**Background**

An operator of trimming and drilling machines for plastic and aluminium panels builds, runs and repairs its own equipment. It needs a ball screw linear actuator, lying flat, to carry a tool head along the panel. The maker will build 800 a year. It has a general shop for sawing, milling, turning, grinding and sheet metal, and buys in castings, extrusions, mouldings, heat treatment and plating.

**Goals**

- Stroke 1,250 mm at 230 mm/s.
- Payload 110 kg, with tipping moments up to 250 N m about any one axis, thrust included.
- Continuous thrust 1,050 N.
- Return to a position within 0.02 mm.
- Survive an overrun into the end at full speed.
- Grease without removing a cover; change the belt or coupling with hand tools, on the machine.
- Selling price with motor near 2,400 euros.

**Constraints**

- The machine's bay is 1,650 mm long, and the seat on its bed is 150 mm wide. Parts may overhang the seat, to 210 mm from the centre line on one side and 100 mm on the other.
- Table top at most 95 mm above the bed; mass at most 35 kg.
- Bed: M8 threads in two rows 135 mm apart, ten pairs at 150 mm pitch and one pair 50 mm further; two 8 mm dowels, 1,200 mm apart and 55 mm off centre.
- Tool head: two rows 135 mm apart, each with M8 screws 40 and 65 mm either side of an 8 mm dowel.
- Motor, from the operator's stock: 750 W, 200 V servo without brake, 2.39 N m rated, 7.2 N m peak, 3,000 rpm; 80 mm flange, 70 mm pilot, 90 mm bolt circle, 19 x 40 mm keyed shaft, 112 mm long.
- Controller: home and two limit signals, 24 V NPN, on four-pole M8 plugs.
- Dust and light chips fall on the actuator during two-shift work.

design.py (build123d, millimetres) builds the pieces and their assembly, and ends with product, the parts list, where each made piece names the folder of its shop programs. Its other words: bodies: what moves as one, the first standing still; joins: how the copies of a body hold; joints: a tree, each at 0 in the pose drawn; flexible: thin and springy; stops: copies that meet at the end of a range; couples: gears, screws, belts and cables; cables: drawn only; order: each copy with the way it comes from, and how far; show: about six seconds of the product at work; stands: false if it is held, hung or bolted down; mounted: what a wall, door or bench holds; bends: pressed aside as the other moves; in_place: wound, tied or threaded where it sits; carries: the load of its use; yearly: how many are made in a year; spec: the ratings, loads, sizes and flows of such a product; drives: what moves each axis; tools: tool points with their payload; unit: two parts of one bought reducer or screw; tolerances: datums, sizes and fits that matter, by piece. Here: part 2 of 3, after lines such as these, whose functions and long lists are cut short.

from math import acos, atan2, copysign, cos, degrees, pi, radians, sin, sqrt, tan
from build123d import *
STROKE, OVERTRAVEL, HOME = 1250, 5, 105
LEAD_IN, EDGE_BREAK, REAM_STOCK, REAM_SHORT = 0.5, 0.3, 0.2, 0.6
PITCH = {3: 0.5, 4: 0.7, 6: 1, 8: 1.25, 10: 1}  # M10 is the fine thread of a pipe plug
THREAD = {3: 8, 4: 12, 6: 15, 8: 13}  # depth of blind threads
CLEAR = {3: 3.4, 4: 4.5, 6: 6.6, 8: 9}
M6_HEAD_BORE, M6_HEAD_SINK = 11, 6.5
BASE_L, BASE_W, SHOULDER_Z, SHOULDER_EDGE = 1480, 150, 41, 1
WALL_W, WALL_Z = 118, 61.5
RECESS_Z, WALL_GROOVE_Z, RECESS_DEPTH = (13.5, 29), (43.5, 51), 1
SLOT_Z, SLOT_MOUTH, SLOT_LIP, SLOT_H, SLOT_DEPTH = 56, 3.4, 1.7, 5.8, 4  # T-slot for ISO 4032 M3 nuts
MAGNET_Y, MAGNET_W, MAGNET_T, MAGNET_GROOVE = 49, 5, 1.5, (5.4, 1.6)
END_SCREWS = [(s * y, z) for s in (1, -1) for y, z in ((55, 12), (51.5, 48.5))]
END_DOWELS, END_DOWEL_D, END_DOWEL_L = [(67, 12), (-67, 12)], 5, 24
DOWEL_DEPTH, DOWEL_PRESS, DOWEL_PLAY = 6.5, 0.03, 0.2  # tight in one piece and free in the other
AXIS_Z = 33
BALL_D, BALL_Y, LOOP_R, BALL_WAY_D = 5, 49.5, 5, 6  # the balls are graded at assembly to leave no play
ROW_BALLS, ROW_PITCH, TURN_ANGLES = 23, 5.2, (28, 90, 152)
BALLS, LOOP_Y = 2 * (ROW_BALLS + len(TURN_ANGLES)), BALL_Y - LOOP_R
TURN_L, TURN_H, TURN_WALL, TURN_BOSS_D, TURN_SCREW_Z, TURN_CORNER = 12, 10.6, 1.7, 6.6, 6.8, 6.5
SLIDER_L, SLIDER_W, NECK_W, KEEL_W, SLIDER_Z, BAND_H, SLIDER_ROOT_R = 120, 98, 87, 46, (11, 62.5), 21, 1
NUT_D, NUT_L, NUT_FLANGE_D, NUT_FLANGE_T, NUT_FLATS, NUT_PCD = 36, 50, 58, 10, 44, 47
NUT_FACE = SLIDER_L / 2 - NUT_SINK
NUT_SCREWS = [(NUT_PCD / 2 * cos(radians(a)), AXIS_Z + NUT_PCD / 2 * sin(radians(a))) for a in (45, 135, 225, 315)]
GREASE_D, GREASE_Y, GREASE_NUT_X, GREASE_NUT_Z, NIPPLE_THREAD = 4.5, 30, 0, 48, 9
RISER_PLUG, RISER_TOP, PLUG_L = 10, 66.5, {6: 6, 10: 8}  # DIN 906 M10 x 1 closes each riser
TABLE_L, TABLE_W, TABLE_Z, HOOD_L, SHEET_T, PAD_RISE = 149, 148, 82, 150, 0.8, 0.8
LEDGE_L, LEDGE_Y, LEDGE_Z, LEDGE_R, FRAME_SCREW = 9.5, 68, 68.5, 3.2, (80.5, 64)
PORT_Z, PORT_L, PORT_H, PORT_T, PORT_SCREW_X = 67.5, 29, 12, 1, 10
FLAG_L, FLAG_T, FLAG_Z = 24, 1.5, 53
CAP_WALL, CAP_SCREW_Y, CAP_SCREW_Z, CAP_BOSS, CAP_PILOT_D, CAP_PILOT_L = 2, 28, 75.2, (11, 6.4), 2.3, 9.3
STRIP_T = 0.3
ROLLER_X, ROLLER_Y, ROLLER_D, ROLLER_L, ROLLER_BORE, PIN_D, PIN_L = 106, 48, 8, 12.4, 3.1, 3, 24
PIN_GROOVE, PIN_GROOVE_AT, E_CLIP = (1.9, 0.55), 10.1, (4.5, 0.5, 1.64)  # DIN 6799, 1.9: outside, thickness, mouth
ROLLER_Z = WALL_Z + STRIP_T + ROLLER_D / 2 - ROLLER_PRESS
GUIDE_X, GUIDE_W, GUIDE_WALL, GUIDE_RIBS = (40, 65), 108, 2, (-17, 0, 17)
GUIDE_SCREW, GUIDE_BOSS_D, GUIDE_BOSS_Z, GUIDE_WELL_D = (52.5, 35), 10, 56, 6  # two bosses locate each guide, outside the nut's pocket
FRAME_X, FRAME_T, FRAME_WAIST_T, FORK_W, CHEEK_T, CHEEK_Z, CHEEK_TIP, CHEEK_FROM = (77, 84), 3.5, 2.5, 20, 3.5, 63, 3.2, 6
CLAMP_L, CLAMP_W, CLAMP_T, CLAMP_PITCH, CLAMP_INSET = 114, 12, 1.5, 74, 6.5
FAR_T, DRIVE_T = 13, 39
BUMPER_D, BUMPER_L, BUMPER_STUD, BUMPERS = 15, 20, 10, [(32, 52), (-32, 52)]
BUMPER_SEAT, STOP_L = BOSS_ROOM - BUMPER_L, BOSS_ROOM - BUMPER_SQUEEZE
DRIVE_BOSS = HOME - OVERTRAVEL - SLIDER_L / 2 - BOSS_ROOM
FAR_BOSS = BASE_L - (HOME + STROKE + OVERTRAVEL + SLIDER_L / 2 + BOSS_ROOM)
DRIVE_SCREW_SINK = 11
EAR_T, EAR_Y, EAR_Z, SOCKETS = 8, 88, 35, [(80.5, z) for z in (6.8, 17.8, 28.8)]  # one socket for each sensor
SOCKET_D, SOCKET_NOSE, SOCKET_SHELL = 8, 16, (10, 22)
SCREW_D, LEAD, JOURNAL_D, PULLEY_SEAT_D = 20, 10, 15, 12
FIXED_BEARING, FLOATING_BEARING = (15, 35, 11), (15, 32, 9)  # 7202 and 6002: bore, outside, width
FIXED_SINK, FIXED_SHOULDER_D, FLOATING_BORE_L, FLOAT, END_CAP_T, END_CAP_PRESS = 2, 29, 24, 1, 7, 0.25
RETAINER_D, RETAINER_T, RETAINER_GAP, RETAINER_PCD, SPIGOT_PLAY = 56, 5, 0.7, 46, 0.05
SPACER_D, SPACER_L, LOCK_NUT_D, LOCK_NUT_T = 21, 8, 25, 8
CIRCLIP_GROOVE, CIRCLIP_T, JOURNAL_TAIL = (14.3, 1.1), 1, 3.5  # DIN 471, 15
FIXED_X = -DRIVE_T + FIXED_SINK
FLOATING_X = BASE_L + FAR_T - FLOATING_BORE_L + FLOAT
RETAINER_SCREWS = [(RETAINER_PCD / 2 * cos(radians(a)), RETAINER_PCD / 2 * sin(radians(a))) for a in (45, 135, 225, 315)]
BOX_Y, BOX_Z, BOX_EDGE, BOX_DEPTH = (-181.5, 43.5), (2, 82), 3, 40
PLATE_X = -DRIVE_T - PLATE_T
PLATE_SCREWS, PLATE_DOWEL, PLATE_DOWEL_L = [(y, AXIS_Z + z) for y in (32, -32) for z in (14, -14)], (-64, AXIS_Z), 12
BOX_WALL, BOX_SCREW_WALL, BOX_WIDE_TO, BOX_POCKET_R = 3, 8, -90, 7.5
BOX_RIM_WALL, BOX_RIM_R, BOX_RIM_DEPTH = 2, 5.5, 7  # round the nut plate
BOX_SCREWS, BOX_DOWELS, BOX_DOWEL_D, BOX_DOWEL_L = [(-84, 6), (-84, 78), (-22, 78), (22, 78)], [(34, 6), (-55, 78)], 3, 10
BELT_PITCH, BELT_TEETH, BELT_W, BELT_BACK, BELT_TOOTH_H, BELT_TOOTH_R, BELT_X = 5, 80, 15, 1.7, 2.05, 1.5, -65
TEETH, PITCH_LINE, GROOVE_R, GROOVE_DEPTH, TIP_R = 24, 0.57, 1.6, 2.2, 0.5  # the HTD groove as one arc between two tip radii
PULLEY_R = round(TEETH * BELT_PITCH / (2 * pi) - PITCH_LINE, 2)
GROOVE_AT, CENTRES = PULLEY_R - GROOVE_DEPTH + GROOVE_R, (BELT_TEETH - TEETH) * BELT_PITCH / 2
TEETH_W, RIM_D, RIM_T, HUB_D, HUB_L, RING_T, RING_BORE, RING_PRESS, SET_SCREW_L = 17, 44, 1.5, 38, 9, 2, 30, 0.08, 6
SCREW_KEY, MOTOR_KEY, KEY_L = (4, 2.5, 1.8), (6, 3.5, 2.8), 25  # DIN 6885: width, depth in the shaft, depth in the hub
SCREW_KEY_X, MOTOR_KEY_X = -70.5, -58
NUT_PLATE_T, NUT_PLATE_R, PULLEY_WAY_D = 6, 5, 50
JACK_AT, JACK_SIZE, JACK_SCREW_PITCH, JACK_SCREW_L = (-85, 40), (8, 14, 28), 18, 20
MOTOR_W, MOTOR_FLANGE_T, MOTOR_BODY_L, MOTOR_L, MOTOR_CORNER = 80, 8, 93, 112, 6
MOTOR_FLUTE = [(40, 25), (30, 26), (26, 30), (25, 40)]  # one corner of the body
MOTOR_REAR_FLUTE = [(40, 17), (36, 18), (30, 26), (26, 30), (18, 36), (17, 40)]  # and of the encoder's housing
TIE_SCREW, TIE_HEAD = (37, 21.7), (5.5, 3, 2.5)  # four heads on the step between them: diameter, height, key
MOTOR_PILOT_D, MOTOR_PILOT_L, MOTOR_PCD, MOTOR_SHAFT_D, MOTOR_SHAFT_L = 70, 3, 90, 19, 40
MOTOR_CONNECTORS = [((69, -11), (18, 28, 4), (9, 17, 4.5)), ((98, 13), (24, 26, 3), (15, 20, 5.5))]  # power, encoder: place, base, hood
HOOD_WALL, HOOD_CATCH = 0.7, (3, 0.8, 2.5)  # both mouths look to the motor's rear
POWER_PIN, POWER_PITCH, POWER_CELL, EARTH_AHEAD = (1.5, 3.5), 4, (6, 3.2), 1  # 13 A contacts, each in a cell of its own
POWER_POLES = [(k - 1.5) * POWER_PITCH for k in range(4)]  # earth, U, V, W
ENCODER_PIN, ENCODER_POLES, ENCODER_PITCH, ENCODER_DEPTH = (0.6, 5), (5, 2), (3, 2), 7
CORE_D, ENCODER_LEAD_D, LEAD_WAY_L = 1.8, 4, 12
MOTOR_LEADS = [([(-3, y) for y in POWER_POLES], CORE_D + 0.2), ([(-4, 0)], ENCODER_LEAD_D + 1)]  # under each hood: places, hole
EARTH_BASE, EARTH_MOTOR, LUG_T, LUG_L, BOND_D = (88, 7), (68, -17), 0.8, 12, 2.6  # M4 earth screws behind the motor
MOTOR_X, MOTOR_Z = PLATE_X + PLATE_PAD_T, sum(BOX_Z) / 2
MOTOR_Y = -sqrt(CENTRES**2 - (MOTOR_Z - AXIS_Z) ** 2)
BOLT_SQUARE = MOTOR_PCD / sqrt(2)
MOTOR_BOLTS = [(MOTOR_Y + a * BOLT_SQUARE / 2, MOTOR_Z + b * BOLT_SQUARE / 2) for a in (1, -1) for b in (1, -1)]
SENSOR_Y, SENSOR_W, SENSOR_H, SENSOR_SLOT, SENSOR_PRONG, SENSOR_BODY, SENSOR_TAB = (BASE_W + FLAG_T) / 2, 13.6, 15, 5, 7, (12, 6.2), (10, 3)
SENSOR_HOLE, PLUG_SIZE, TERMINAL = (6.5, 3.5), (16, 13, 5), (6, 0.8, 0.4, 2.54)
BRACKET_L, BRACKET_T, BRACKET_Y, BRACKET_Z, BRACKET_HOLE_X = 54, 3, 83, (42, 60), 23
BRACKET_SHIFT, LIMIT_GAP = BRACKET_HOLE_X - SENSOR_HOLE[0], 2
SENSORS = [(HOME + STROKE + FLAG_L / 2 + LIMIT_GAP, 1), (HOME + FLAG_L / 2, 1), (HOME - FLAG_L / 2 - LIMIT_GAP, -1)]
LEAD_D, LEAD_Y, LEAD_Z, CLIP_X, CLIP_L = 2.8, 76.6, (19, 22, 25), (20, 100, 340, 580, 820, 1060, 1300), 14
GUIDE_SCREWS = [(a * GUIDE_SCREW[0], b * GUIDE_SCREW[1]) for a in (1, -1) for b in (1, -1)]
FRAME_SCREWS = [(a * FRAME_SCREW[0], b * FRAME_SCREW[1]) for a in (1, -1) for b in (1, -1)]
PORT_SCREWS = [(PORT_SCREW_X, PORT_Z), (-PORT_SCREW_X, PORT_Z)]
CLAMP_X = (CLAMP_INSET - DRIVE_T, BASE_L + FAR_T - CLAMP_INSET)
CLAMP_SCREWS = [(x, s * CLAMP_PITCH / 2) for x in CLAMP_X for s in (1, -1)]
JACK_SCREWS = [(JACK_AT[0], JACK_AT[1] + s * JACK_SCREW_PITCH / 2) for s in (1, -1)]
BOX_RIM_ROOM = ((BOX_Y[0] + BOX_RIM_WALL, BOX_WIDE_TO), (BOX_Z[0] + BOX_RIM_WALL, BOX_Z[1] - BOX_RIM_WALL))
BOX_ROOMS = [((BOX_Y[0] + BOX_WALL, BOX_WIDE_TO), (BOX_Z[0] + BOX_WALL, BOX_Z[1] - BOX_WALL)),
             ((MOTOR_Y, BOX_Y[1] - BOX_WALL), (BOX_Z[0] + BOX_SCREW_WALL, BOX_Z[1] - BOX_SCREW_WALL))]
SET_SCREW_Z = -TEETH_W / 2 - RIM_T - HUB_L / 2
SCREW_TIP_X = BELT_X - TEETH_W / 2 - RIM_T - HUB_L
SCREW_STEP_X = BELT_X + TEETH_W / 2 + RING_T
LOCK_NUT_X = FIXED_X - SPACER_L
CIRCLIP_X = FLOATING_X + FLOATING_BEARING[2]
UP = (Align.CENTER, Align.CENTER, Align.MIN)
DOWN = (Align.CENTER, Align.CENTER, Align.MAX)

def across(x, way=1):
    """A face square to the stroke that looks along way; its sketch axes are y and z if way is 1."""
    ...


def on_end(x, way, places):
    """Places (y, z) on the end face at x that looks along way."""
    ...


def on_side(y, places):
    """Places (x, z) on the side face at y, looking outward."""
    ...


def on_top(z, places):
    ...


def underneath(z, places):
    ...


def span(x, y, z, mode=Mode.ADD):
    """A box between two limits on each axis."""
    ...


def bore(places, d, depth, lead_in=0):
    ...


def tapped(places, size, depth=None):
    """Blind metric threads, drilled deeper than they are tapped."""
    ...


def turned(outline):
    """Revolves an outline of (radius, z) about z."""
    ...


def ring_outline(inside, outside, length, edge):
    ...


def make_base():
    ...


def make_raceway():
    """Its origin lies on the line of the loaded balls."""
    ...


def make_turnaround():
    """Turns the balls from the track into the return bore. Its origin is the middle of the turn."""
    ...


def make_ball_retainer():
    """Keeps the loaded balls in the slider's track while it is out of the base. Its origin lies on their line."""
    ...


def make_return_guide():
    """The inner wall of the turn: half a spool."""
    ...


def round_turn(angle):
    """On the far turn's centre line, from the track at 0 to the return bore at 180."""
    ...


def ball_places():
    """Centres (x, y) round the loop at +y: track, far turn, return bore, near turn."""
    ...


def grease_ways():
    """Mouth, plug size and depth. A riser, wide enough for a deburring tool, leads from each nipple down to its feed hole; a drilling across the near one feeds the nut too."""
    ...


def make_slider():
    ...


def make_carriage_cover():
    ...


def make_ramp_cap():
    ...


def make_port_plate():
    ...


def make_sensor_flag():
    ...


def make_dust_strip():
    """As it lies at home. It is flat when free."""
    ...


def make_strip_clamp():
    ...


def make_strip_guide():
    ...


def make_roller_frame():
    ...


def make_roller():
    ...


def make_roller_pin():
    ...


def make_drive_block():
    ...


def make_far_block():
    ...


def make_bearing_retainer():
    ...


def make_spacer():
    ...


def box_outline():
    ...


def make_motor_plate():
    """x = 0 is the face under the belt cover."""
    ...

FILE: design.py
def make_belt_cover():
    """x = 0 is its rim."""
    with BuildPart() as cover:
        with BuildSketch(across(0)):
            Polygon(*box_outline(), align=None)
        extrude(amount=-BOX_DEPTH)
        chamfer(cover.faces().sort_by(Axis.X)[0].edges(), BOX_EDGE)
        for rooms, corner, depth in ((BOX_ROOMS, BOX_POCKET_R, BOX_DEPTH - BOX_WALL), ([BOX_RIM_ROOM], BOX_RIM_R, BOX_RIM_DEPTH)):
            with BuildSketch(across(0)):
                for y, z in rooms:
                    with Locations((sum(y) / 2, sum(z) / 2)):
                        RectangleRounded(y[1] - y[0], z[1] - z[0], corner)
            extrude(amount=-depth, mode=Mode.SUBTRACT)
        tapped(on_end(0, 1, BOX_SCREWS), 4)
        bore(on_end(0, 1, BOX_DOWELS), BOX_DOWEL_D + DOWEL_PLAY, DOWEL_DEPTH, EDGE_BREAK)
    return cover.part


def make_nut_plate():
    size = BOLT_SQUARE + 2 * NUT_PLATE_R
    with BuildPart() as plate:
        with BuildSketch():
            RectangleRounded(size, size, NUT_PLATE_R)
            Circle(PULLEY_WAY_D / 2, mode=Mode.SUBTRACT)
            with GridLocations(BOLT_SQUARE, BOLT_SQUARE, 2, 2):
                Circle(6 / 2, mode=Mode.SUBTRACT)
        extrude(amount=NUT_PLATE_T)
    return plate.part


def make_tension_block():
    """Lies on z = 0; its grub screw runs along x."""
    t, length, width = JACK_SIZE
    with BuildPart() as block:
        Box(length, width, t, align=UP)
        bore(on_top(t, [(0, s * JACK_SCREW_PITCH / 2) for s in (1, -1)]), CLEAR[4], t)
        bore(on_end(length / 2, 1, [(0, t / 2)]), 4, length)
    return block.part


def pulley_outline(shaft):
    """z = 0 is the middle of the belt; the hub points to -z."""
    half, seat, c = TEETH_W / 2, (RING_BORE + RING_PRESS) / 2, LEAD_IN
    low, high = -half - RIM_T - HUB_L, half + RING_T
    return [(shaft / 2 + c, low), (HUB_D / 2 - c, low), (HUB_D / 2, low + c), (HUB_D / 2, -half - RIM_T), (RIM_D / 2, -half - RIM_T), (RIM_D / 2, -half),
            (PULLEY_R, -half), (PULLEY_R, half), (seat, half), (seat, high - EDGE_BREAK), (seat - EDGE_BREAK, high), (shaft / 2 + c, high), (shaft / 2, high - c), (shaft / 2, low + c)]


def radial(r, angle):
    return Rot(0, 0, angle) * Pos(r, 0, SET_SCREW_Z) * Rot(0, 90, 0)


def pulley(shaft, key):
    with BuildPart() as wheel:
        turned(pulley_outline(shaft))
        with BuildSketch() as grooves:
            Circle(RIM_D / 2)
            Circle(PULLEY_R, mode=Mode.SUBTRACT)
            with PolarLocations(GROOVE_AT, TEETH):
                Circle(GROOVE_R)
            fillet([v for v in grooves.vertices() if abs(Vector(v).length - PULLEY_R) < 0.01], TIP_R)
        extrude(amount=TEETH_W / 2, both=True, mode=Mode.SUBTRACT)
        span((0, shaft / 2 + key[2]), (-key[0] / 2, key[0] / 2), (-RIM_D, RIM_D), Mode.SUBTRACT)
        bore([radial(HUB_D / 2, a) for a in (0, 90)], 4, HUB_D / 2)
    return wheel.part


def make_screw_pulley():
    return pulley(PULLEY_SEAT_D, SCREW_KEY)


def make_motor_pulley():
    return pulley(MOTOR_SHAFT_D, MOTOR_KEY)


def make_pulley_flange():
    with BuildPart() as ring:
        turned(ring_outline(RING_BORE, RIM_D, RING_T, EDGE_BREAK))
    return ring.part


def make_sensor_bracket():
    wall, (low, high), t = WALL_W / 2, BRACKET_Z, BRACKET_T
    with BuildPart() as bracket:
        with BuildSketch(across(0)) as section:
            Polygon((wall, low), (BRACKET_Y, low), (BRACKET_Y, low + t), (wall + t, low + t), (wall + t, high), (wall, high), align=None)
            fillet(section.vertices().sort_by_distance((wall, low))[0], 2 * t)
            fillet(section.vertices().sort_by_distance((wall + t, low + t))[0], t)
        extrude(amount=BRACKET_L / 2, both=True)
        bore(on_side(wall + t, [(s * BRACKET_HOLE_X, SLOT_Z) for s in (1, -1)]), CLEAR[3], t)
        bore(on_top(low + t, [(s * BRACKET_HOLE_X, SENSOR_Y + k * SENSOR_HOLE[1]) for s in (1, -1) for k in (1, -1)]), 3, t)
    return bracket.part


# ---------------------------------------------------------------- bought units
def make_motor():
    """Flange face at x = 0, body toward +x, connectors toward -y."""
    half = MOTOR_W / 2
    with BuildPart() as motor:
        with BuildSketch(across(0)) as flange:
            Rectangle(MOTOR_W, MOTOR_W)
            fillet(flange.vertices(), MOTOR_CORNER)
        extrude(amount=MOTOR_FLANGE_T)
        for corner, start, stop in ((MOTOR_FLUTE, MOTOR_FLANGE_T, MOTOR_BODY_L), (MOTOR_REAR_FLUTE, MOTOR_BODY_L, MOTOR_L)):
            with BuildSketch(across(start)):
                Polygon(*[Vector(*p).rotate(Axis.Z, a) for a in (0, 90, 180, 270) for p in corner], align=None)
            extrude(amount=stop - start)
        with BuildSketch(across(MOTOR_BODY_L)):
            with GridLocations(2 * TIE_SCREW[0], 2 * TIE_SCREW[1], 2, 2):
                Circle(TIE_HEAD[0] / 2)
                RegularPolygon(TIE_HEAD[2] / 2, 6, major_radius=False, mode=Mode.SUBTRACT)
        extrude(amount=TIE_HEAD[1])
        with Locations(*on_end(0, -1, [(0, 0)])):
            Cylinder(MOTOR_PILOT_D / 2, MOTOR_PILOT_L, align=UP)
        for (place, foot, hood), (leads, hole) in zip(MOTOR_CONNECTORS, MOTOR_LEADS):
            with Locations(*on_side(-half, [place])):
                Box(foot[0], foot[1], 2 * foot[2])
            bore(on_side(-half - foot[2], [(place[0] + x, place[1] + z) for x, z in leads]), hole, LEAD_WAY_L)
        bore(on_end(0, -1, [(y - MOTOR_Y, z - MOTOR_Z) for y, z in MOTOR_BOLTS]), CLEAR[6], MOTOR_FLANGE_T)
        bore(on_side(half, [EARTH_MOTOR]), 4, THREAD[4])
        bore(on_end(-MOTOR_PILOT_L, -1, [(0, 0)]), MOTOR_SHAFT_D + 0.1, MOTOR_BODY_L)
    return motor.part


def connector_hood(hood, leads, hole):
    """The motor's leads come up into it from z = 0; the drive's plug enters from +x and latches behind the catch."""
    (length, w, h), (catch_l, catch_h, catch_t) = hood, HOOD_CATCH
    with BuildPart() as shell:
        Box(*hood, align=UP)
        bore(underneath(0, leads), hole, h - 1)
        with BuildSketch(Plane.XY.offset(h - catch_t)):
            Polygon((length / 2, -w / 2), (length / 2 - catch_l, -w / 2), (length / 2 - catch_l, -w / 2 - catch_h), align=None)
        extrude(amount=catch_t)
    return shell.part


def make_power_connector():
    """The earth pin makes first, and its cell is keyed."""
    length, w, h = hood = MOTOR_CONNECTORS[0][2]
    (depth, cell), (pin_d, pin_l) = POWER_CELL, POWER_PIN
    mouth, earth = (length / 2 - depth, length / 2), POWER_POLES[0]
    with BuildPart() as connector:
        add(connector_hood(hood, *MOTOR_LEADS[0]))
        for y in POWER_POLES:
            span(mouth, (y - cell / 2, y + cell / 2), (HOOD_WALL, h - HOOD_WALL), Mode.SUBTRACT)
            with Locations(*on_end(mouth[0], 1, [(y, h / 2)])):
                Cylinder(pin_d / 2, pin_l + EARTH_AHEAD * (y == earth), align=UP)
        span(mouth, (earth - cell / 2, earth - cell / 2 + HOOD_WALL), (0, 2 * HOOD_WALL))
    return connector.part


def make_encoder_connector():
    length, w, h = hood = MOTOR_CONNECTORS[1][2]
    mouth, side = (length / 2 - ENCODER_DEPTH, length / 2), w / 2 - HOOD_WALL
    with BuildPart() as connector:
        add(connector_hood(hood, *MOTOR_LEADS[1]))
        span(mouth, (-side, side), (HOOD_WALL, h - HOOD_WALL), Mode.SUBTRACT)
        span(mouth, (-side, HOOD_WALL - side), (0, 2 * HOOD_WALL))  # key
        with Locations(*on_end(mouth[0], 1, [(0, h / 2)])), GridLocations(*ENCODER_PITCH, *ENCODER_POLES):
            Cylinder(ENCODER_PIN[0] / 2, ENCODER_PIN[1], align=UP)
    return connector.part


def keyseat(z, shaft, key):
    with BuildSketch(Plane((shaft / 2, 0, z), x_dir=(0, 0, 1), z_dir=(1, 0, 0))) as seat:
        SlotOverall(KEY_L, key[0])
    extrude(seat.sketch, -key[1], mode=Mode.SUBTRACT)


def make_motor_shaft():
    """Along z, which is the product's x."""
    r, tip, rear = MOTOR_SHAFT_D / 2, MOTOR_X - MOTOR_SHAFT_L, MOTOR_X - MOTOR_PILOT_L + MOTOR_BODY_L - 0.05
    with BuildPart() as shaft:
        turned([(0, tip), (r - LEAD_IN, tip), (r, tip + LEAD_IN), (r, rear), (0, rear)])
        keyseat(MOTOR_KEY_X, MOTOR_SHAFT_D, MOTOR_KEY)
    return shaft.part


def make_ball_screw():
    """Along z, which is the product's x; bought with its ends machined."""
    # The rolled ball track is left plain at the crest diameter
    seat, journal, crest, groove, c = PULLEY_SEAT_D / 2, JOURNAL_D / 2, SCREW_D / 2, CIRCLIP_GROOVE[0] / 2, LEAD_IN
    shoulder, tail = FIXED_X + 2 * FIXED_BEARING[2], CIRCLIP_X + JOURNAL_TAIL
    with BuildPart() as screw:
        turned([(0, SCREW_TIP_X), (seat - c, SCREW_TIP_X), (seat, SCREW_TIP_X + c), (seat, SCREW_STEP_X), (journal - c, SCREW_STEP_X), (journal, SCREW_STEP_X + c),
                (journal, shoulder), (crest, shoulder), (crest, FLOATING_X), (journal, FLOATING_X), (journal, CIRCLIP_X), (groove, CIRCLIP_X),
                (groove, CIRCLIP_X + CIRCLIP_GROOVE[1]), (journal, CIRCLIP_X + CIRCLIP_GROOVE[1]), (journal, tail - c), (journal - c, tail), (0, tail)])
        keyseat(SCREW_KEY_X, PULLEY_SEAT_D, SCREW_KEY)
    return screw.part


def make_ball_nut():
    """Its flange bears on z = 0."""
    with BuildPart() as nut:
        Cylinder(NUT_D / 2, NUT_L, align=DOWN)
        chamfer(nut.edges().sort_by(Axis.Z)[0], LEAD_IN)
        with BuildSketch():
            Circle(NUT_FLANGE_D / 2)
            Rectangle(NUT_FLANGE_D, NUT_FLATS, mode=Mode.INTERSECT)
            with PolarLocations(NUT_PCD / 2, 2):
                Circle(CLEAR[6] / 2, mode=Mode.SUBTRACT)
            with PolarLocations(NUT_PCD / 2, 4, 45):
                Circle(CLEAR[6] / 2, mode=Mode.SUBTRACT)
        extrude(amount=NUT_FLANGE_T)
        bore(on_top(NUT_FLANGE_T, [(0, 0)]), SCREW_D + 0.1, NUT_L + NUT_FLANGE_T)
        turn = Rot(0, 0, degrees(acos((GREASE_NUT_Z - AXIS_Z) / (NUT_D / 2))))
        bore([turn * on_side(NUT_D / 2, [(0, GREASE_NUT_X - NUT_FACE)])[0]], GREASE_D, NUT_D / 2)
    return nut.part


def bearing_ring(size, split_d, outer):
    with BuildPart() as ring:
        turned(ring_outline(split_d + 0.1, size[1], size[2], EDGE_BREAK) if outer else ring_outline(size[0], split_d, size[2], EDGE_BREAK))
    return ring.part


def make_end_cap():
    """Its closed face lies on z = 0."""
    # The steel cup and its rubber skin, 0.6 thick and squeezed by a fifth, are one solid
    r = (FLOATING_BEARING[1] + END_CAP_PRESS) / 2
    with BuildPart() as cap:
        turned([(0, 0), (r, 0), (r, END_CAP_T - 1), (r - LEAD_IN, END_CAP_T), (r - 1.5, END_CAP_T), (r - 1.5, 1.5), (0, 1.5)])
    return cap.part


def make_lock_nut():
    with BuildPart() as nut:
        turned(ring_outline(JOURNAL_D, LOCK_NUT_D, LOCK_NUT_T, EDGE_BREAK))
        with PolarLocations(LOCK_NUT_D / 2, 4):
            Box(4, 4, LOCK_NUT_T, align=UP, mode=Mode.SUBTRACT)
    return nut.part


def make_circlip():
    r = CIRCLIP_GROOVE[0] / 2
    with BuildPart() as clip:
        with BuildSketch():
            with Locations((-0.5, 0)):
                Circle(r + 1.7)
            with Locations((r + 1.7, 2.2), (r + 1.7, -2.2)):
                Circle(1.8)
                Circle(0.85, mode=Mode.SUBTRACT)
            Circle(r, mode=Mode.SUBTRACT)
            Rectangle(2 * r, 1, align=(Align.MIN, Align.CENTER), mode=Mode.SUBTRACT)
        extrude(amount=CIRCLIP_T)
    return clip.part


def parallel_key(size):
    """Its underside lies on x = 0, its length along z."""
    with BuildPart() as key:
        with BuildSketch(Plane((0, 0, 0), x_dir=(0, 0, 1), z_dir=(1, 0, 0))):
            SlotOverall(KEY_L, size)
        extrude(amount=size)
    return key.part


def make_belt():
    """Round the screw's pulley at the origin and the motor's at +x."""
    sunk = PULLEY_R - BELT_TOOTH_H + 2 * BELT_TOOTH_R - 0.3
    teeth = [Pos(CENTRES if abs(a) < 90 else 0, 0) * Rot(0, 0, a) * Pos(sunk, 0) for a in [k * 360 / TEETH - 90 for k in range(TEETH)] if abs(a) != 90]
    teeth += [Pos(k * BELT_PITCH, s * sunk) * Rot(0, 0, 90) for k in range(round(CENTRES / BELT_PITCH) + 1) for s in (1, -1)]
    with BuildPart() as belt:
        with BuildSketch():
            with Locations((CENTRES / 2, 0)):
                SlotCenterToCenter(CENTRES, 2 * (PULLEY_R + BELT_BACK))
                SlotCenterToCenter(CENTRES, 2 * PULLEY_R, mode=Mode.SUBTRACT)
            with Locations(*teeth):
                Ellipse(BELT_TOOTH_H + sunk - PULLEY_R, BELT_TOOTH_R)
            with Locations((CENTRES / 2, 0)):
                SlotCenterToCenter(CENTRES, 2 * (PULLEY_R + BELT_BACK), mode=Mode.INTERSECT)
        extrude(amount=BELT_W / 2, both=True)
    return belt.part


def make_magnet_strip():
    with BuildPart() as magnet:
        span((0, BASE_L), (-MAGNET_W / 2, MAGNET_W / 2), (0, MAGNET_T))
    return magnet.part


def make_bumper():
    with BuildPart() as bumper:
        Cylinder(BUMPER_D / 2, BUMPER_L, align=UP)
        fillet(bumper.edges().sort_by(Axis.Z)[-1], 2)
        Cylinder(4 / 2, BUMPER_STUD, align=DOWN)
    return bumper.part


def make_grease_nipple():
    """DIN 3405 A, M6."""
    with BuildPart() as nipple:
        with BuildSketch():
            RegularPolygon(7 / 2, 6, major_radius=False)
        extrude(amount=3)
        Cylinder(6 / 2, 7.5, align=DOWN)
        bore(on_top(3, [(0, 0)]), 2, 10.5, 1.5)
    return nipple.part


def make_sensor():
    """Its beam crosses the slot above the origin; the terminals point to +x."""
    half, prong = SENSOR_W / 2, SENSOR_PRONG / 2
    with BuildPart() as sensor:
        span((-prong, prong), (-half, half), (0, SENSOR_H))
        chamfer(sensor.edges().filter_by(Axis.Y).group_by(Axis.Z)[-1], 1.2)
        span((-prong, prong), (-SENSOR_SLOT / 2, SENSOR_SLOT / 2), (SENSOR_BODY[1], SENSOR_H), Mode.SUBTRACT)
        span((prong, SENSOR_BODY[0]), (-half, half), (0, SENSOR_BODY[1]))
        span((-SENSOR_TAB[0], -prong), (-half, half), (0, SENSOR_TAB[1]))
        bore(on_top(SENSOR_TAB[1], [(-SENSOR_HOLE[0], s * SENSOR_HOLE[1]) for s in (1, -1)]), 3.5, SENSOR_TAB[1])
        terminals(Mode.ADD)
    return sensor.part


def terminals(mode):
    with Locations((SENSOR_BODY[0] + TERMINAL[0] / 2, 0, SENSOR_BODY[1] / 2)), GridLocations(0, TERMINAL[3], 1, 4):
        Box(*TERMINAL[:3], mode=mode)


def make_sensor_plug():
    with BuildPart() as plug:
        with Locations((SENSOR_BODY[0] + PLUG_SIZE[0] / 2, 0, SENSOR_BODY[1] / 2)):
            Box(*PLUG_SIZE)
        chamfer(plug.edges().filter_by(Axis.Z).group_by(Axis.X)[-1], 3)
        terminals(Mode.SUBTRACT)
    return plug.part


def make_sensor_socket():
    """IEC 61076-2-104 M8; its four pins are set unevenly, which keys it. The shell bears on z = 0, and its gland seals and grips the lead."""
    shell, length = SOCKET_SHELL[0] / 2, SOCKET_SHELL[1]
    with BuildPart() as socket:
        turned([(0, -SOCKET_NOSE), (SOCKET_D / 2 - EDGE_BREAK, -SOCKET_NOSE), (SOCKET_D / 2, EDGE_BREAK - SOCKET_NOSE), (SOCKET_D / 2, 0),
                (shell, 0), (shell, length - 6), (shell - 1, length - 6), (shell - 1.5, length), (0, length)])
        bore(underneath(-SOCKET_NOSE, [(0, 0)]), 6, 7)
        with Locations(*[(s * x, y, 7 - SOCKET_NOSE) for x, y in ((1.7, -0.5), (1.075, 1.45)) for s in (1, -1)]):
            Cylinder(0.5, 5, align=DOWN)
    return socket.part


def make_earth_lug():
    """DIN 46234, for M4; its barrel points to +x."""
    with BuildPart() as lug:
        with BuildSketch():
            Circle(4)
            Rectangle(LUG_L, BOND_D, align=(Align.MIN, Align.CENTER))
            Circle(4.3 / 2, mode=Mode.SUBTRACT)
        extrude(amount=LUG_T)
        barrel = on_end(LUG_L, 1, [(0, BOND_D / 2 + 0.6)])
        with Locations(*barrel):
            Cylinder(BOND_D / 2 + 0.5, 5, align=DOWN)
        bore(barrel, BOND_D, 5)
    return lug.part


def make_cable_clip():
    floor = BASE_W / 2 - RECESS_DEPTH
    room_y, room_z = (floor + 1, LEAD_Y + LEAD_D / 2 + 0.2), (LEAD_Z[0] - LEAD_D / 2 - 0.2, LEAD_Z[-1] + LEAD_D / 2 + 0.2)
    with BuildPart() as clip:
        span((-CLIP_L / 2, CLIP_L / 2), (floor, room_y[0]), (RECESS_Z[0] + 1, RECESS_Z[1] - 1))
        span((-CLIP_L / 4, CLIP_L / 4), (room_y[0], room_y[1] + 1.2), (room_z[0] - 1.2, room_z[1] + 1))
        span((-CLIP_L / 4, CLIP_L / 4), room_y, room_z, Mode.SUBTRACT)
        span((-CLIP_L / 4, CLIP_L / 4), (room_y[0], room_y[0] + 1.5), (room_z[1], room_z[1] + 1), Mode.SUBTRACT)
    return clip.part


# ---------------------------------------------------------------- standard parts
def key_socket(top, across_flats, depth):
    with BuildSketch(Plane.XY.offset(top)) as socket:
        RegularPolygon(across_flats / 2, 6, major_radius=False)
    extrude(socket.sketch, -depth, mode=Mode.SUBTRACT)


def shank(size, length):
    tip = size / 10
    return [(0, -length), (size / 2 - tip, -length), (size / 2, tip - length), (size / 2, 0)]


def cap_screw(size, length):
    head, key = {3: (5.5, 2.5), 4: (7, 3), 6: (10, 5)}[size]
    with BuildPart() as screw:
        turned([*shank(size, length), (head / 2, 0), (head / 2, 0.9 * size), (0.45 * head, size), (0, size)])
        key_socket(size, key, 0.55 * size)
    return screw.part


def button_screw(length):
    with BuildPart() as screw:
        turned([*shank(3, length), (2.85, 0), (2.85, 0.25), (2.3, 1.05), (1.3, 1.65), (0, 1.65)])
        key_socket(1.65, 2, 1)
    return screw.part


def tapping_screw(length):
    with BuildPart() as screw:
        turned([(0, -length), (0.3, -length), (1.45, 2.3 - length), (1.45, 0), (2.75, 0), (2.75, 1.4), (1.8, 2.4), (0, 2.4)])
        with Locations((0, 0, 2.4)), PolarLocations(0, 2, 0, 180):
            Box(3, 0.7, 1.4, align=DOWN, mode=Mode.SUBTRACT)
    return screw.part


def set_screw(size, length):
    with BuildPart() as screw:
        turned([*shank(size, length), (0, 0)])
        key_socket(0, size / 2, size / 2)
    return screw.part


def dowel(d, length):
    with BuildPart() as pin:
        Cylinder(d / 2, length, align=UP)
        chamfer(pin.edges().filter_by(GeomType.CIRCLE), d / 10)
    return pin.part


def make_roller_clip():
    """Its mouth looks toward -x."""
    outside, thickness, mouth = E_CLIP
    with BuildPart() as clip:
        with BuildSketch():
            Circle(outside / 2)
            Circle(PIN_GROOVE[0] / 2, mode=Mode.SUBTRACT)
            Polygon((0, mouth / 2), (-outside / 4, mouth / 2), (-outside / 2, PIN_GROOVE[0] / 2), (-outside / 2, -PIN_GROOVE[0] / 2), (-outside / 4, -mouth / 2), (0, -mouth / 2),
                    align=None, mode=Mode.SUBTRACT)
        extrude(amount=thickness)
    return clip.part


def make_slot_nut():
    with BuildPart() as nut:
        with BuildSketch():
            RegularPolygon(5.5 / 2, 6, major_radius=False)
            Circle(3 / 2, mode=Mode.SUBTRACT)
        extrude(amount=2.4)
    return nut.part


def make_ball():
    with BuildPart() as ball:
        Sphere(BALL_D / 2)
    return ball.part


# ---------------------------------------------------------------- places
def along_screw(x, way=1):
    return on_end(x, way, [(0, AXIS_Z)])[0]


def on_pulley(y, z, way):
    """z along the shaft, x along the line from the screw to the motor."""
    return Location(Plane((BELT_X, y, z), x_dir=(0, MOTOR_Y, MOTOR_Z - AXIS_Z), z_dir=(way, 0, 0)))


def set_screws(shaft, key):
    """One on the key and one on the shaft."""
    return [radial(shaft / 2 - key[1] + key[0] + SET_SCREW_L, 0), radial(shaft / 2 + SET_SCREW_L, 90)]


CARRIAGE = Pos(HOME, 0, 0)
ENDS = [CARRIAGE, CARRIAGE * Rot(0, 0, 180)]
SIDES = [Rot(0, 0, 0), Rot(180, 0, 0)]
PORT_FACES = (-BASE_W / 2 - PORT_T, BASE_W / 2 + FLAG_T)
TURNS = [end * Pos(SLIDER_L / 2, 0, AXIS_Z) * side * Pos(0, LOOP_Y, 0) for end in ENDS for side in SIDES]
ROLLERS = [end * Pos(ROLLER_X, s * ROLLER_Y, ROLLER_Z) * Rot(-90 * s, 0, 0) for end in ENDS for s in (1, -1)]
SCREW_PULLEY, MOTOR_PULLEY = on_pulley(0, AXIS_Z, 1), on_pulley(MOTOR_Y, MOTOR_Z, -1)
SCREW_AXIS, MOTOR_AXIS = SCREW_PULLEY * Pos(0, 0, -BELT_X), on_pulley(MOTOR_Y, MOTOR_Z, 1) * Pos(0, 0, -BELT_X)
SENSOR_Z = BRACKET_Z[0] + BRACKET_T
SENSOR_PLACES = [Pos(x, SENSOR_Y, SENSOR_Z) * Rot(0, 0, 0 if way > 0 else 180) for x, way in SENSORS]
BRACKET_X = [x + way * BRACKET_SHIFT for x, way in SENSORS]
BRACKET_SCREWS = [(x + s * BRACKET_HOLE_X, SLOT_Z) for x in BRACKET_X for s in (1, -1)]
CONNECTORS = [Pos(MOTOR_X, MOTOR_Y, MOTOR_Z) * on_side(-MOTOR_W / 2 - foot[2], [place])[0] for place, foot, hood in MOTOR_CONNECTORS]
EARTHS = [on_side(-BASE_W / 2, [EARTH_BASE])[0] * Rot(0, 0, 180), Pos(MOTOR_X, MOTOR_Y, MOTOR_Z) * on_side(MOTOR_W / 2, [EARTH_MOTOR])[0]]
JACK_TIP_Y = MOTOR_Y + BOLT_SQUARE / 2 + NUT_PLATE_R

if __name__ == "__main__":
    ball, retainer, raceway, magnet, bumper = make_ball(), make_ball_retainer(), make_raceway(), make_magnet_strip(), make_bumper()
    turnaround, return_guide, strip_guide, roller_frame, roller = make_turnaround(), make_return_guide(), make_strip_guide(), make_roller_frame(), make_roller()
    ramp_cap, strip_clamp, pulley_flange, nipple = make_ramp_cap(), make_strip_clamp(), make_pulley_flange(), make_grease_nipple()
    bracket, sensor, plug, clip, slot_nut = make_sensor_bracket(), make_sensor(), make_sensor_plug(), make_cable_clip(), make_slot_nut()
    fixed_inner, fixed_outer = bearing_ring(FIXED_BEARING, 22.5, False), bearing_ring(FIXED_BEARING, 22.5, True)
    dowel_5, dowel_3, roller_pin, roller_clip = dowel(END_DOWEL_D, END_DOWEL_L), dowel(BOX_DOWEL_D, BOX_DOWEL_L), make_roller_pin(), make_roller_clip()
    m6x20, m6x30, m6x40, riser_plug = cap_screw(6, 20), cap_screw(6, 30), cap_screw(6, 40), set_screw(RISER_PLUG, PLUG_L[RISER_PLUG])
    m4x12, m4x16, m4x20, m3x6, m3x20 = cap_screw(4, 12), cap_screw(4, 16), cap_screw(4, 20), cap_screw(3, 6), cap_screw(3, 20)
    button_6, button_8, cap_tapping, hub_screw = button_screw(6), button_screw(8), tapping_screw(9.5), set_screw(4, SET_SCREW_L)
    socket, lug, m4x8 = make_sensor_socket(), make_earth_lug(), cap_screw(4, 8)
    assembly = Compound(children=[
        make_base(),  # Base-1
        Pos(0, BALL_Y, AXIS_Z) * raceway,  # Raceway-1
        Pos(0, -BALL_Y, AXIS_Z) * Rot(180, 0, 0) * raceway,  # Raceway-2
        *[Pos(0, s * MAGNET_Y, WALL_Z - MAGNET_GROOVE[1]) * magnet for s in (1, -1)],  # Magnet strip
        make_drive_block(),  # Drive block-1
        Pos(BASE_L, 0, 0) * make_far_block(),  # Far block-1
        *[p * dowel_5 for x in (0, BASE_L) for p in on_end(x - END_DOWEL_L / 2, 1, END_DOWELS)],  # Block dowel
        *[p * m6x40 for p in on_end(DRIVE_SCREW_SINK - DRIVE_T, -1, END_SCREWS)],  # Drive block screw
        *[p * m6x20 for p in on_end(BASE_L + FAR_T - M6_HEAD_SINK, 1, END_SCREWS)],  # Far block screw
        *[p * bumper for p in on_end(DRIVE_BOSS + BUMPER_SEAT, 1, BUMPERS) + on_end(BASE_L - FAR_BOSS - BUMPER_SEAT, -1, BUMPERS)],  # Bumper
        SCREW_AXIS * make_ball_screw(),  # Ball screw-1
        *[along_screw(FIXED_X + k * FIXED_BEARING[2]) * fixed_outer for k in (1, 0)],  # Fixed bearing outer ring
        *[along_screw(FIXED_X + k * FIXED_BEARING[2]) * fixed_inner for k in (1, 0)],  # Fixed bearing inner ring
        along_screw(FIXED_X, -1) * make_bearing_retainer(),  # Bearing retainer-1
        *[p * m4x12 for p in on_end(-DRIVE_T - RETAINER_GAP - RETAINER_T, -1, [(y, AXIS_Z + z) for y, z in RETAINER_SCREWS])],  # Retainer screw
        along_screw(FIXED_X, -1) * make_spacer(),  # Spacer-1
        along_screw(LOCK_NUT_X, -1) * make_lock_nut(),  # Lock nut-1
        along_screw(FLOATING_X) * bearing_ring(FLOATING_BEARING, 20.4, True),  # Floating bearing outer ring-1
        along_screw(FLOATING_X) * bearing_ring(FLOATING_BEARING, 20.4, False),  # Floating bearing inner ring-1
        along_screw(CIRCLIP_X) * make_circlip(),  # Circlip-1
        along_screw(BASE_L + FAR_T, -1) * make_end_cap(),  # End cap-1
        Pos(PLATE_X, 0, 0) * make_motor_plate(),  # Motor plate-1
        on_end(-DRIVE_T - PLATE_DOWEL_L / 2, 1, [PLATE_DOWEL])[0] * dowel(END_DOWEL_D, PLATE_DOWEL_L),  # Plate dowel-1
        *[p * m6x20 for p in on_end(PLATE_X, -1, PLATE_SCREWS)],  # Plate screw
        Pos(MOTOR_X, MOTOR_Y, MOTOR_Z) * make_motor(),  # Motor-1
        MOTOR_AXIS * make_motor_shaft(),  # Motor shaft-1
        CONNECTORS[0] * make_power_connector(),  # Power connector-1
        CONNECTORS[1] * make_encoder_connector(),  # Encoder connector-1
        on_end(PLATE_X, -1, [(MOTOR_Y, MOTOR_Z)])[0] * make_nut_plate(),  # Nut plate-1
        *[p * m6x30 for p in on_end(MOTOR_X + MOTOR_FLANGE_T, 1, MOTOR_BOLTS)],  # Motor bolt
        on_end(PLATE_X, -1, [JACK_AT])[0] * make_tension_block(),  # Tension block-1
        *[p * m4x16 for p in on_end(PLATE_X - JACK_SIZE[0], -1, JACK_SCREWS)],  # Tension block screw
        Pos(PLATE_X - JACK_SIZE[0] / 2, JACK_TIP_Y + JACK_SCREW_L, JACK_AT[1]) * Rot(-90, 0, 0) * set_screw(4, JACK_SCREW_L),  # Tension screw-1
        SCREW_PULLEY * make_screw_pulley(),  # Screw pulley-1
        MOTOR_PULLEY * make_motor_pulley(),  # Motor pulley-1
        *[p * Pos(0, 0, TEETH_W / 2) * pulley_flange for p in (SCREW_PULLEY, MOTOR_PULLEY)],  # Pulley flange
        SCREW_AXIS * Pos(PULLEY_SEAT_D / 2 - SCREW_KEY[1], 0, SCREW_KEY_X) * parallel_key(SCREW_KEY[0]),  # Screw key-1
        MOTOR_AXIS * Pos(MOTOR_SHAFT_D / 2 - MOTOR_KEY[1], 0, MOTOR_KEY_X) * parallel_key(MOTOR_KEY[0]),  # Motor key-1
        *[SCREW_PULLEY * p * hub_screw for p in set_screws(PULLEY_SEAT_D, SCREW_KEY)],  # Hub screw
        *[MOTOR_PULLEY * p * hub_screw for p in set_screws(MOTOR_SHAFT_D, MOTOR_KEY)],  # Hub screw
        SCREW_PULLEY * make_belt(),  # Belt-1
        Pos(PLATE_X, 0, 0) * make_belt_cover(),  # Belt cover-1
        *[p * dowel_3 for p in on_end(PLATE_X - BOX_DOWEL_L / 2, 1, BOX_DOWELS)],  # Belt cover dowel
        *[p * m4x20 for p in on_end(-DRIVE_T, 1, BOX_SCREWS)],  # Belt cover screw
        CARRIAGE * make_slider(),  # Slider-1
        *[CARRIAGE * Pos(x, s * y, AXIS_Z) * ball for s in (1, -1) for x, y in ball_places()],  # Ball
        *[p * return_guide for p in TURNS],  # Return guide
        *[p * turnaround for p in TURNS],  # Turnaround
        *[p * q * m3x20 for p in TURNS for q in on_end(TURN_L, 1, [(0, TURN_SCREW_Z), (0, -TURN_SCREW_Z)])],  # Turnaround screw
        *[CARRIAGE * Pos(0, 0, AXIS_Z) * side * Pos(0, BALL_Y, 0) * retainer for side in SIDES],  # Ball retainer
        along_screw(HOME + NUT_FACE) * make_ball_nut(),  # Ball nut-1
        *[p * m6x20 for p in on_end(HOME + NUT_FACE + NUT_FLANGE_T, 1, NUT_SCREWS)],  # Nut screw
        CARRIAGE * grease_ways()[0][0] * set_screw(6, PLUG_L[6]),  # Grease plug-1
        *[CARRIAGE * p * riser_plug for p, size, depth in grease_ways()[1:]],  # Riser plug
        *[end * strip_guide for end in ENDS],  # Strip guide
        *[CARRIAGE * p * m3x6 for p in on_top(GUIDE_BOSS_Z + GUIDE_WALL, GUIDE_SCREWS)],  # Guide screw
        make_dust_strip(),  # Dust strip-1
        *[Pos(x, 0, WALL_Z + STRIP_T) * strip_clamp for x in CLAMP_X],  # Strip clamp
        *[p * button_8 for p in on_top(WALL_Z + STRIP_T + CLAMP_T, CLAMP_SCREWS)],  # Clamp screw
        *[end * roller_frame for end in ENDS],  # Roller frame
        *[p * Pos(0, 0, -ROLLER_L / 2) * roller for p in ROLLERS],  # Roller
        *[p * roller_pin for p in ROLLERS],  # Roller pin
        *[p * side * Pos(0, 0, PIN_GROOVE_AT) * roller_clip for p in ROLLERS for side in SIDES],  # Roller clip
        *[CARRIAGE * p * button_8 for p in on_top(LEDGE_Z + FRAME_T, FRAME_SCREWS)],  # Frame screw
        CARRIAGE * make_carriage_cover(),  # Carriage cover-1
        *[end * ramp_cap for end in ENDS],  # Ramp cap
        *[end * p * cap_tapping for end in ENDS for p in on_end(HOOD_L / 2 - SHEET_T, -1, [(CAP_SCREW_Y, CAP_SCREW_Z), (-CAP_SCREW_Y, CAP_SCREW_Z)])],  # Cap screw
        CARRIAGE * on_side(-BASE_W / 2, [(0, PORT_Z)])[0] * make_port_plate(),  # Port plate-1
        CARRIAGE * on_side(BASE_W / 2, [(0, PORT_Z)])[0] * make_sensor_flag(),  # Sensor flag-1
        *[CARRIAGE * p * button_8 for y in PORT_FACES for p in on_side(y, PORT_SCREWS)],  # Cover screw
        *[CARRIAGE * p * nipple for y in PORT_FACES for p in on_side(y, [(0, PORT_Z)])],  # Grease nipple
        *[Pos(x, 0, 0) * bracket for x in BRACKET_X],  # Sensor bracket
        *[p * Rot(180, 0, 0) * slot_nut for p in on_side(WALL_W / 2 - SLOT_LIP, BRACKET_SCREWS)],  # Slot nut
        *[p * button_8 for p in on_side(WALL_W / 2 + BRACKET_T, BRACKET_SCREWS)],  # Bracket screw
        *[p * sensor for p in SENSOR_PLACES],  # Sensor
        *[p * plug for p in SENSOR_PLACES],  # Sensor plug
        *[p * Pos(-SENSOR_HOLE[0], s * SENSOR_HOLE[1], SENSOR_TAB[1]) * button_6 for p in SENSOR_PLACES for s in (1, -1)],  # Sensor screw
        *[p * socket for p in on_end(EAR_T - DRIVE_T, 1, SOCKETS)],  # Sensor socket
        *[Pos(x, 0, 0) * clip for x in CLIP_X],  # Cable clip
        *[p * lug for p in EARTHS],  # Earth lug
        *[p * Pos(0, 0, LUG_T) * m4x8 for p in EARTHS],  # Earth screw
    ])


def copies(name, *numbers):
    """copies("Pin", 3) names Pin-1 to Pin-3; copies("Pin", 3, 4) names Pin-3 and Pin-4."""
    first, last = numbers if len(numbers) == 2 else (1, numbers[0])
    return [f"{name}-{k}" for k in range(first, last + 1)]


def made(name, material, finish, **more):
    return {name: {"folder": name.lower().replace(" ", "_"), "material": material, "finish": finish, **more}}


def thread(male, d, pitch, start, stop):
    return [{"male": male, "d": d, "pitch": pitch, "from": [0, 0, start], "to": [0, 0, stop]}]


def put(names, way=None, travel=20):
    names = [names] if isinstance(names, str) else names
    return {"put": names, "from": list(way), "travel": travel} if way else {"put": names}


def load_balls(side):
    """With that track uppermost, balls are fed from it round both turns until the return bore is full. Then the track is filled and its wire pressed in."""
    first, s = 1 + side * BALLS, (1, -1)[side]
    numbered, steps = list(enumerate(ball_places(), first)), []
    for k, (x, y) in sorted(numbered, key=lambda ball: (round(ball[1][1], 1), abs(ball[1][0]))):
        if y < BALL_Y:
            angle = degrees(atan2(max(abs(x) - SLIDER_L / 2, 0), y - LOOP_Y))
            way = [(abs(x), y), *[round_turn(a) for a in range(180, -1, -45) if a < angle + 1 and (a == 180 or a < angle - 1)],
                   (SLIDER_L / 2 - BALL_D, BALL_Y), (SLIDER_L / 2 - BALL_D, BALL_Y + 2 * BALL_D)]
            steps.append({"put": [f"Ball-{k}"], "path": [[copysign(1, x) * (b[0] - a[0]), s * (b[1] - a[1]), 0] for a, b in zip(way, way[1:])]})
    return [*steps, *[put(name, (0, s, 0)) for name in (*copies("Ball", first, first + ROW_BALLS - 1), f"Ball retainer-{side + 1}")]]


def outward(place):
    return list(Plane(place).z_dir)


def sensor_lead(k):
    """From the plug, down over the shoulder, along the side recess and into the gland of its own socket."""
    (x, way), z = SENSORS[k], LEAD_Z[k]
    level, clear = SENSOR_Z + SENSOR_BODY[1] / 2, BRACKET_X[k] + way * (BRACKET_L / 2 + 2)
    points = [([x + way * (SENSOR_BODY[0] + PLUG_SIZE[0]), SENSOR_Y, level], [way, 0, 0]), ([clear, LEAD_Y, level], [way, 0, 0])]
    if way > 0:
        points += [([clear + (level - z) / 2, LEAD_Y, (level + z) / 2], [0, 0, -1]), ([clear, LEAD_Y, z], [-1, 0, 0])]
    points += [([c + CLIP_L / 4, LEAD_Y, z], [-1, 0, 0]) for c in reversed(CLIP_X) if c < clear]
    points += [([CLIP_X[0] - CLIP_L / 4, LEAD_Y, z], [-1, 0, 0]), ([EAR_T - DRIVE_T + SOCKET_SHELL[1], *SOCKETS[k]], [-1, 0, 0])]
    return {"d": LEAD_D, "finish": "grey rubber", "through": [["frame", *p] for p in points]}


def motor_lead(connector, place, d, colour):
    """From the windings, the frame or the encoder, out through the housing and into the connector."""
    ends = [connector * Pos(*place, z) for z in (-LEAD_WAY_L, 3)]
    return {"d": d, "finish": f"{colour} plastic", "through": [["frame", list(end.position), outward(end)] for end in ends]}


def bonding_lead():
    """The anodised plate insulates the base from the motor's earthed frame, so a wire joins them."""
    ends = [p * Pos(LUG_L, 0, BOND_D / 2 + 0.6) for p in reversed(EARTHS)]
    return {"d": BOND_D, "finish": "green and yellow plastic", "through": [["frame", list(end.position), [1, 0, 0]] for end in ends]}


ALU, SILVER, SATIN = "aluminium 6061-T6", "#e4e6e8 aluminium", "#e4e6e8 stainless steel"
MOTOR = "AC servo motor 750 W 200 V, 2.39 N m, 3000 rpm, 80 flange, 17-bit encoder, 4-pole power connector with earth"
BALL_SCREW = "ball screw 20 x 10 C7, rolled, ends machined, with flanged nut SFS2010, oil hole in its body, zero backlash by oversize balls"
FIXED = "angular contact ball bearing 7202 B 2RS 15 x 35 x 11, matched back to back (DB) for a light preload of 100 N"
PX, NX, PY, NY, PZ = (1, 0, 0), (-1, 0, 0), (0, 1, 0), (0, -1, 0), (0, 0, 1)
THRUST = round(2 * pi * 2.39 * 0.95 * 0.9 / (LEAD / 1000), -1)

product = {
    "name": "Ball screw linear module, 150 wide, 1250 stroke, folded motor",
    "yearly": 800,
    "pieces": {
        **made("Base", "aluminium 6063-T6", SILVER),
        **made("Raceway", "bearing steel 100Cr6", "steel"),
        **made("Drive block", ALU, SILVER),
        **made("Far block", ALU, SILVER),
        **made("Bearing retainer", "steel C45", "blackened steel"),
        **made("Spacer", "steel C45", "blackened steel"),
        **made("Motor plate", ALU, SILVER),
        **made("Belt cover", ALU, SILVER),
        **made("Nut plate", "mild steel S235", "zinc steel"),
        **made("Tension block", ALU, "aluminium"),
        **made("Screw pulley", ALU, "aluminium"),
        **made("Motor pulley", ALU, "aluminium"),
        **made("Pulley flange", ALU, "aluminium"),
        **made("Slider", "case-hardening steel 16MnCr5", "#e4e6e8 nickel"),
        **made("Turnaround", "acetal (POM)", "black plastic"),
        **made("Return guide", "acetal (POM)", "black plastic"),
        **made("Ball retainer", "stainless spring steel 301", "stainless steel"),
        **made("Strip guide", "acetal (POM)", "white plastic"),
        **made("Roller frame", "PA6-GF30", "black plastic"),
        **made("Roller", "acetal (POM)", "white plastic"),
        **made("Roller pin", "stainless steel 303", "stainless steel"),
        **made("Dust strip", "stainless spring steel 301", SATIN, flexible=True),
        **made("Strip clamp", "stainless steel 304", SATIN),
        **made("Carriage cover", "stainless steel 304", SATIN),
        **made("Ramp cap", "ABS", "#e4e6e8 plastic"),
        **made("Port plate", "stainless steel 304", SATIN),
        **made("Sensor flag", "stainless steel 304", SATIN),
        **made("Sensor bracket", "steel DC01", "zinc steel"),
        "Motor": {"bought": MOTOR, "finish": "#d8dadc paint", "material": "aluminium", "grams": 2250,
                  "threads": [{"male": False, "d": 4, "pitch": PITCH[4], "from": [EARTH_MOTOR[0], MOTOR_W / 2, EARTH_MOTOR[1]], "to": [EARTH_MOTOR[0], MOTOR_W / 2 - THREAD[4], EARTH_MOTOR[1]]}]},
        "Motor shaft": {"bought": MOTOR, "finish": "steel", "material": "steel", "grams": 280},
        **{name: {"bought": MOTOR, "finish": "#d8dadc plastic", "material": "PBT", "grams": 3} for name in ("Power connector", "Encoder connector")},
        "Ball screw": {"bought": BALL_SCREW, "finish": "steel", "material": "steel", "grams": 3400, "threads": thread(True, JOURNAL_D, 1, SCREW_STEP_X, LOCK_NUT_X + 2)},
        "Ball nut": {"bought": BALL_SCREW, "finish": "steel", "material": "steel", "grams": 350},
        "Fixed bearing outer ring": {"bought": FIXED, "finish": "steel", "material": "steel", "grams": 30},
        "Fixed bearing inner ring": {"bought": FIXED, "finish": "steel", "material": "steel", "grams": 16},
        "Floating bearing outer ring": {"bought": "BEARING 6002"},
        "Floating bearing inner ring": {"bought": "BEARING 6002"},
        "Lock nut": {"bought": "self-locking slotted shaft nut M15 x 1", "finish": "blackened steel", "material": "steel", "grams": 18, "threads": thread(False, JOURNAL_D, 1, 0, LOCK_NUT_T)},
        "Circlip": {"bought": "circlip DIN 471 15 x 1", "finish": "blackened steel", "material": "spring steel", "grams": 0.7, "flexible": True},
        "End cap": {"bought": "sealing cap EC 32 x 7, NBR on a steel cup", "finish": "black rubber", "material": "rubber NBR", "grams": 8},
        "Screw key": {"bought": "parallel key DIN 6885 A 4 x 4 x 25", "finish": "steel", "material": "steel", "grams": 3},
        "Motor key": {"bought": "parallel key DIN 6885 A 6 x 6 x 25", "finish": "steel", "material": "steel", "grams": 7},
        "Belt": {"bought": "toothed belt HTD 400-5M-15, glass cord", "finish": "black rubber", "material": "rubber CR", "grams": 23},
        "Ball": {"bought": "BALL 5"},
        "Magnet strip": {"bought": "rubber-bonded ferrite magnet strip 5 x 1.5", "finish": "black rubber", "material": "bonded ferrite", "grams": 40},
        "Bumper": {"bought": "urethane buffer 15 x 20, 95 Shore A, with M4 x 10 stud", "finish": "#c8a040 plastic", "material": "TPU", "grams": 7, "threads": thread(True, 4, PITCH[4], 0, -BUMPER_STUD)},
        "Grease nipple": {"bought": "grease nipple DIN 3405 A M6", "finish": "zinc steel", "material": "steel", "grams": 2, "threads": thread(True, 6, PITCH[6], 0, -7.5)},
        "Sensor": {"bought": "slotted optical sensor EE-SX674, NPN, 24 V 35 mA", "finish": "#d8dadc plastic", "material": "PBT", "grams": 3},
        "Sensor plug": {"bought": "sensor plug EE-1010, 4 poles, with lead", "finish": "#d8dadc plastic", "material": "PBT", "grams": 2},
        "Sensor socket": {"bought": "M8 panel connector, 4 poles, 30 V 4 A, IP67 shell with cable gland", "finish": "nickel", "material": "brass", "grams": 8, "threads": thread(True, SOCKET_D, 1, 0, -SOCKET_NOSE)},
        "Cable clip": {"bought": "self-adhesive cable clip", "finish": "#d8dadc plastic", "material": "PA6", "grams": 0.5},
        "Block dowel": {"bought": "ISO2338 5x24"},
        "Plate dowel": {"bought": "ISO2338 5x12"},
        "Belt cover dowel": {"bought": "ISO2338 3x10"},
        "Roller clip": {"bought": "DIN6799 1.9"},
        "Drive block screw": {"bought": "ISO4762 M6x40"},
        "Motor bolt": {"bought": "ISO4762 M6x30"},
        **{name: {"bought": "ISO4762 M6x20"} for name in ("Far block screw", "Plate screw", "Nut screw")},
        "Belt cover screw": {"bought": "ISO4762 M4x20"},
        "Tension block screw": {"bought": "ISO4762 M4x16"},
        "Retainer screw": {"bought": "ISO4762 M4x12"},
        "Turnaround screw": {"bought": "ISO4762 M3x20"},
        "Guide screw": {"bought": "ISO4762 M3x6"},
        **{name: {"bought": "ISO7380 M3x8"} for name in ("Clamp screw", "Frame screw", "Cover screw", "Bracket screw")},
        "Sensor screw": {"bought": "ISO7380 M3x6"},
        "Cap screw": {"bought": "TAPPING 2.9x9.5"},
        "Hub screw": {"bought": "ISO4026 M4x6"},
        "Tension screw": {"bought": "ISO4026 M4x20"},
        "Grease plug": {"bought": "ISO4026 M6x6"},
        "Riser plug": {"bought": "pipe plug DIN 906 M10 x 1, hexagon socket", "finish": "zinc steel", "material": "steel", "grams": 4,
                       "threads": thread(True, RISER_PLUG, PITCH[RISER_PLUG], 0, -PLUG_L[RISER_PLUG])},
        "Earth lug": {"bought": "ring terminal DIN 46234, M4, 1.5 mm2", "finish": "tin", "material": "copper", "grams": 0.5},
        "Earth screw": {"bought": "ISO4762 M4x8"},
        "Slot nut": {"bought": "ISO4032 M3"},
    },
    "bodies": {
        "frame": ["Base-1"],
        "carriage": ["Slider-1", *copies("Ball", 2 * BALLS), *copies("Return guide", 4), *copies("Turnaround", 4), *copies("Turnaround screw", 8), *copies("Ball retainer", 2),
                     "Ball nut-1", *copies("Nut screw", 4), "Grease plug-1", *copies("Riser plug", 2),
                     *copies("Strip guide", 2), *copies("Guide screw", 4), *copies("Roller frame", 2), *copies("Roller pin", 4), *copies("Roller clip", 8), *copies("Frame screw", 4),
                     "Carriage cover-1", *copies("Ramp cap", 2), *copies("Cap screw", 4), "Port plate-1", "Sensor flag-1", *copies("Cover screw", 4), *copies("Grease nipple", 2)],
        "screw": ["Ball screw-1", *copies("Fixed bearing inner ring", 2), "Spacer-1", "Lock nut-1", "Floating bearing inner ring-1", "Circlip-1",
                  "Screw pulley-1", "Pulley flange-1", "Screw key-1", *copies("Hub screw", 2)],
        "rotor": ["Motor shaft-1", "Motor pulley-1", "Pulley flange-2", "Motor key-1", *copies("Hub screw", 3, 4)],
        **{f"roller {k}": [f"Roller-{k}"] for k in range(1, 5)},
    },
    "joins": [
        # A raceway is gripped between two faces of an open seat, not all round
        *[[name, "Base-1", "press"] for name in copies("Raceway", 2) + copies("Block dowel", 4)],
        *[[name, "Base-1", "glue"] for name in copies("Magnet strip", 2) + copies("Cable clip", len(CLIP_X))],
        *[[f"Ball retainer-{k}", f"Turnaround-{j}", "press"] for k, j in ((1, 1), (1, 4), (2, 2), (2, 3))],
        ["Plate dowel-1", "Drive block-1", "press"],
        *[[name, "Motor plate-1", "press"] for name in copies("Belt cover dowel", 2)],
        *[[f"Roller clip-{k + 1}", f"Roller pin-{k // 2 + 1}", "snap"] for k in range(8)],
        ["Pulley flange-1", "Screw pulley-1", "press"], ["Pulley flange-2", "Motor pulley-1", "press"],
        # The journal is ground to k5; it and the ring are drawn at their nominal size
        ["Floating bearing inner ring-1", "Ball screw-1", "press"], ["Circlip-1", "Ball screw-1", "snap"], ["End cap-1", "Far block-1", "press"],
        *[[f"Sensor plug-{k}", f"Sensor-{k}", "press"] for k in (1, 2, 3)],  # held by its four spring contacts, and pulled off by hand
    ],
    # Medium threadlocker goes on the hub, tension, retainer, nut, turnaround, guide and frame screws and the sensor sockets, and thread sealant on the grease and riser plugs.
    "joints": [
        {"name": "stroke", "type": "slide", "on": "frame", "moves": "carriage", "at": [HOME, 0, AXIS_Z], "axis": PX, "range": [-OVERTRAVEL, STROKE + OVERTRAVEL]},
        {"name": "screw", "type": "hinge", "on": "frame", "moves": "screw", "at": [FIXED_X + FIXED_BEARING[2], 0, AXIS_Z], "axis": PX},
        {"name": "motor", "type": "hinge", "on": "frame", "moves": "rotor", "at": [MOTOR_X, MOTOR_Y, MOTOR_Z], "axis": PX},
        *[{"name": f"roller {k + 1}", "type": "hinge", "on": "carriage", "moves": f"roller {k + 1}", "at": list(p.position), "axis": PY} for k, p in enumerate(ROLLERS)],
    ],
    "stops": [{"joint": "stroke", "at": -OVERTRAVEL, "between": ["Slider-1", "Bumper-1"]},
              {"joint": "stroke", "at": STROKE + OVERTRAVEL, "between": ["Slider-1", "Bumper-3"]}],
    "couples": [{"follows": "screw", "drive": "stroke", "ratio": -360 / LEAD, "between": ["Ball screw-1", "Ball nut-1"], "unit": True},
                {"follows": "motor", "drive": "screw", "between": ["Motor pulley-1", "Screw pulley-1"], "belt": "Belt-1"}],
    # The strip stands still and its wave travels with the carriage; it is drawn as it lies at home
    "bends": [["Dust strip-1", name] for name in copies("Strip guide", 2) + copies("Roller", 4)],
    # 2.39 N m through the belt (95%) and the screw (90%); whip of the long screw sets the speed. Without a brake the module works lying down.
    "drives": [{"joint": "stroke", "by": ["Motor-1", "Motor shaft-1"], "rated": THRUST, "peak": 3 * THRUST, "speed": 230, "brake": False}],
    "tools": [{"on": "Slider-1", "at": [HOME, 0, TABLE_Z], "payload_kg": 110}],
    "carries": [{"on": ["Slider-1"], "newtons": 1080}],
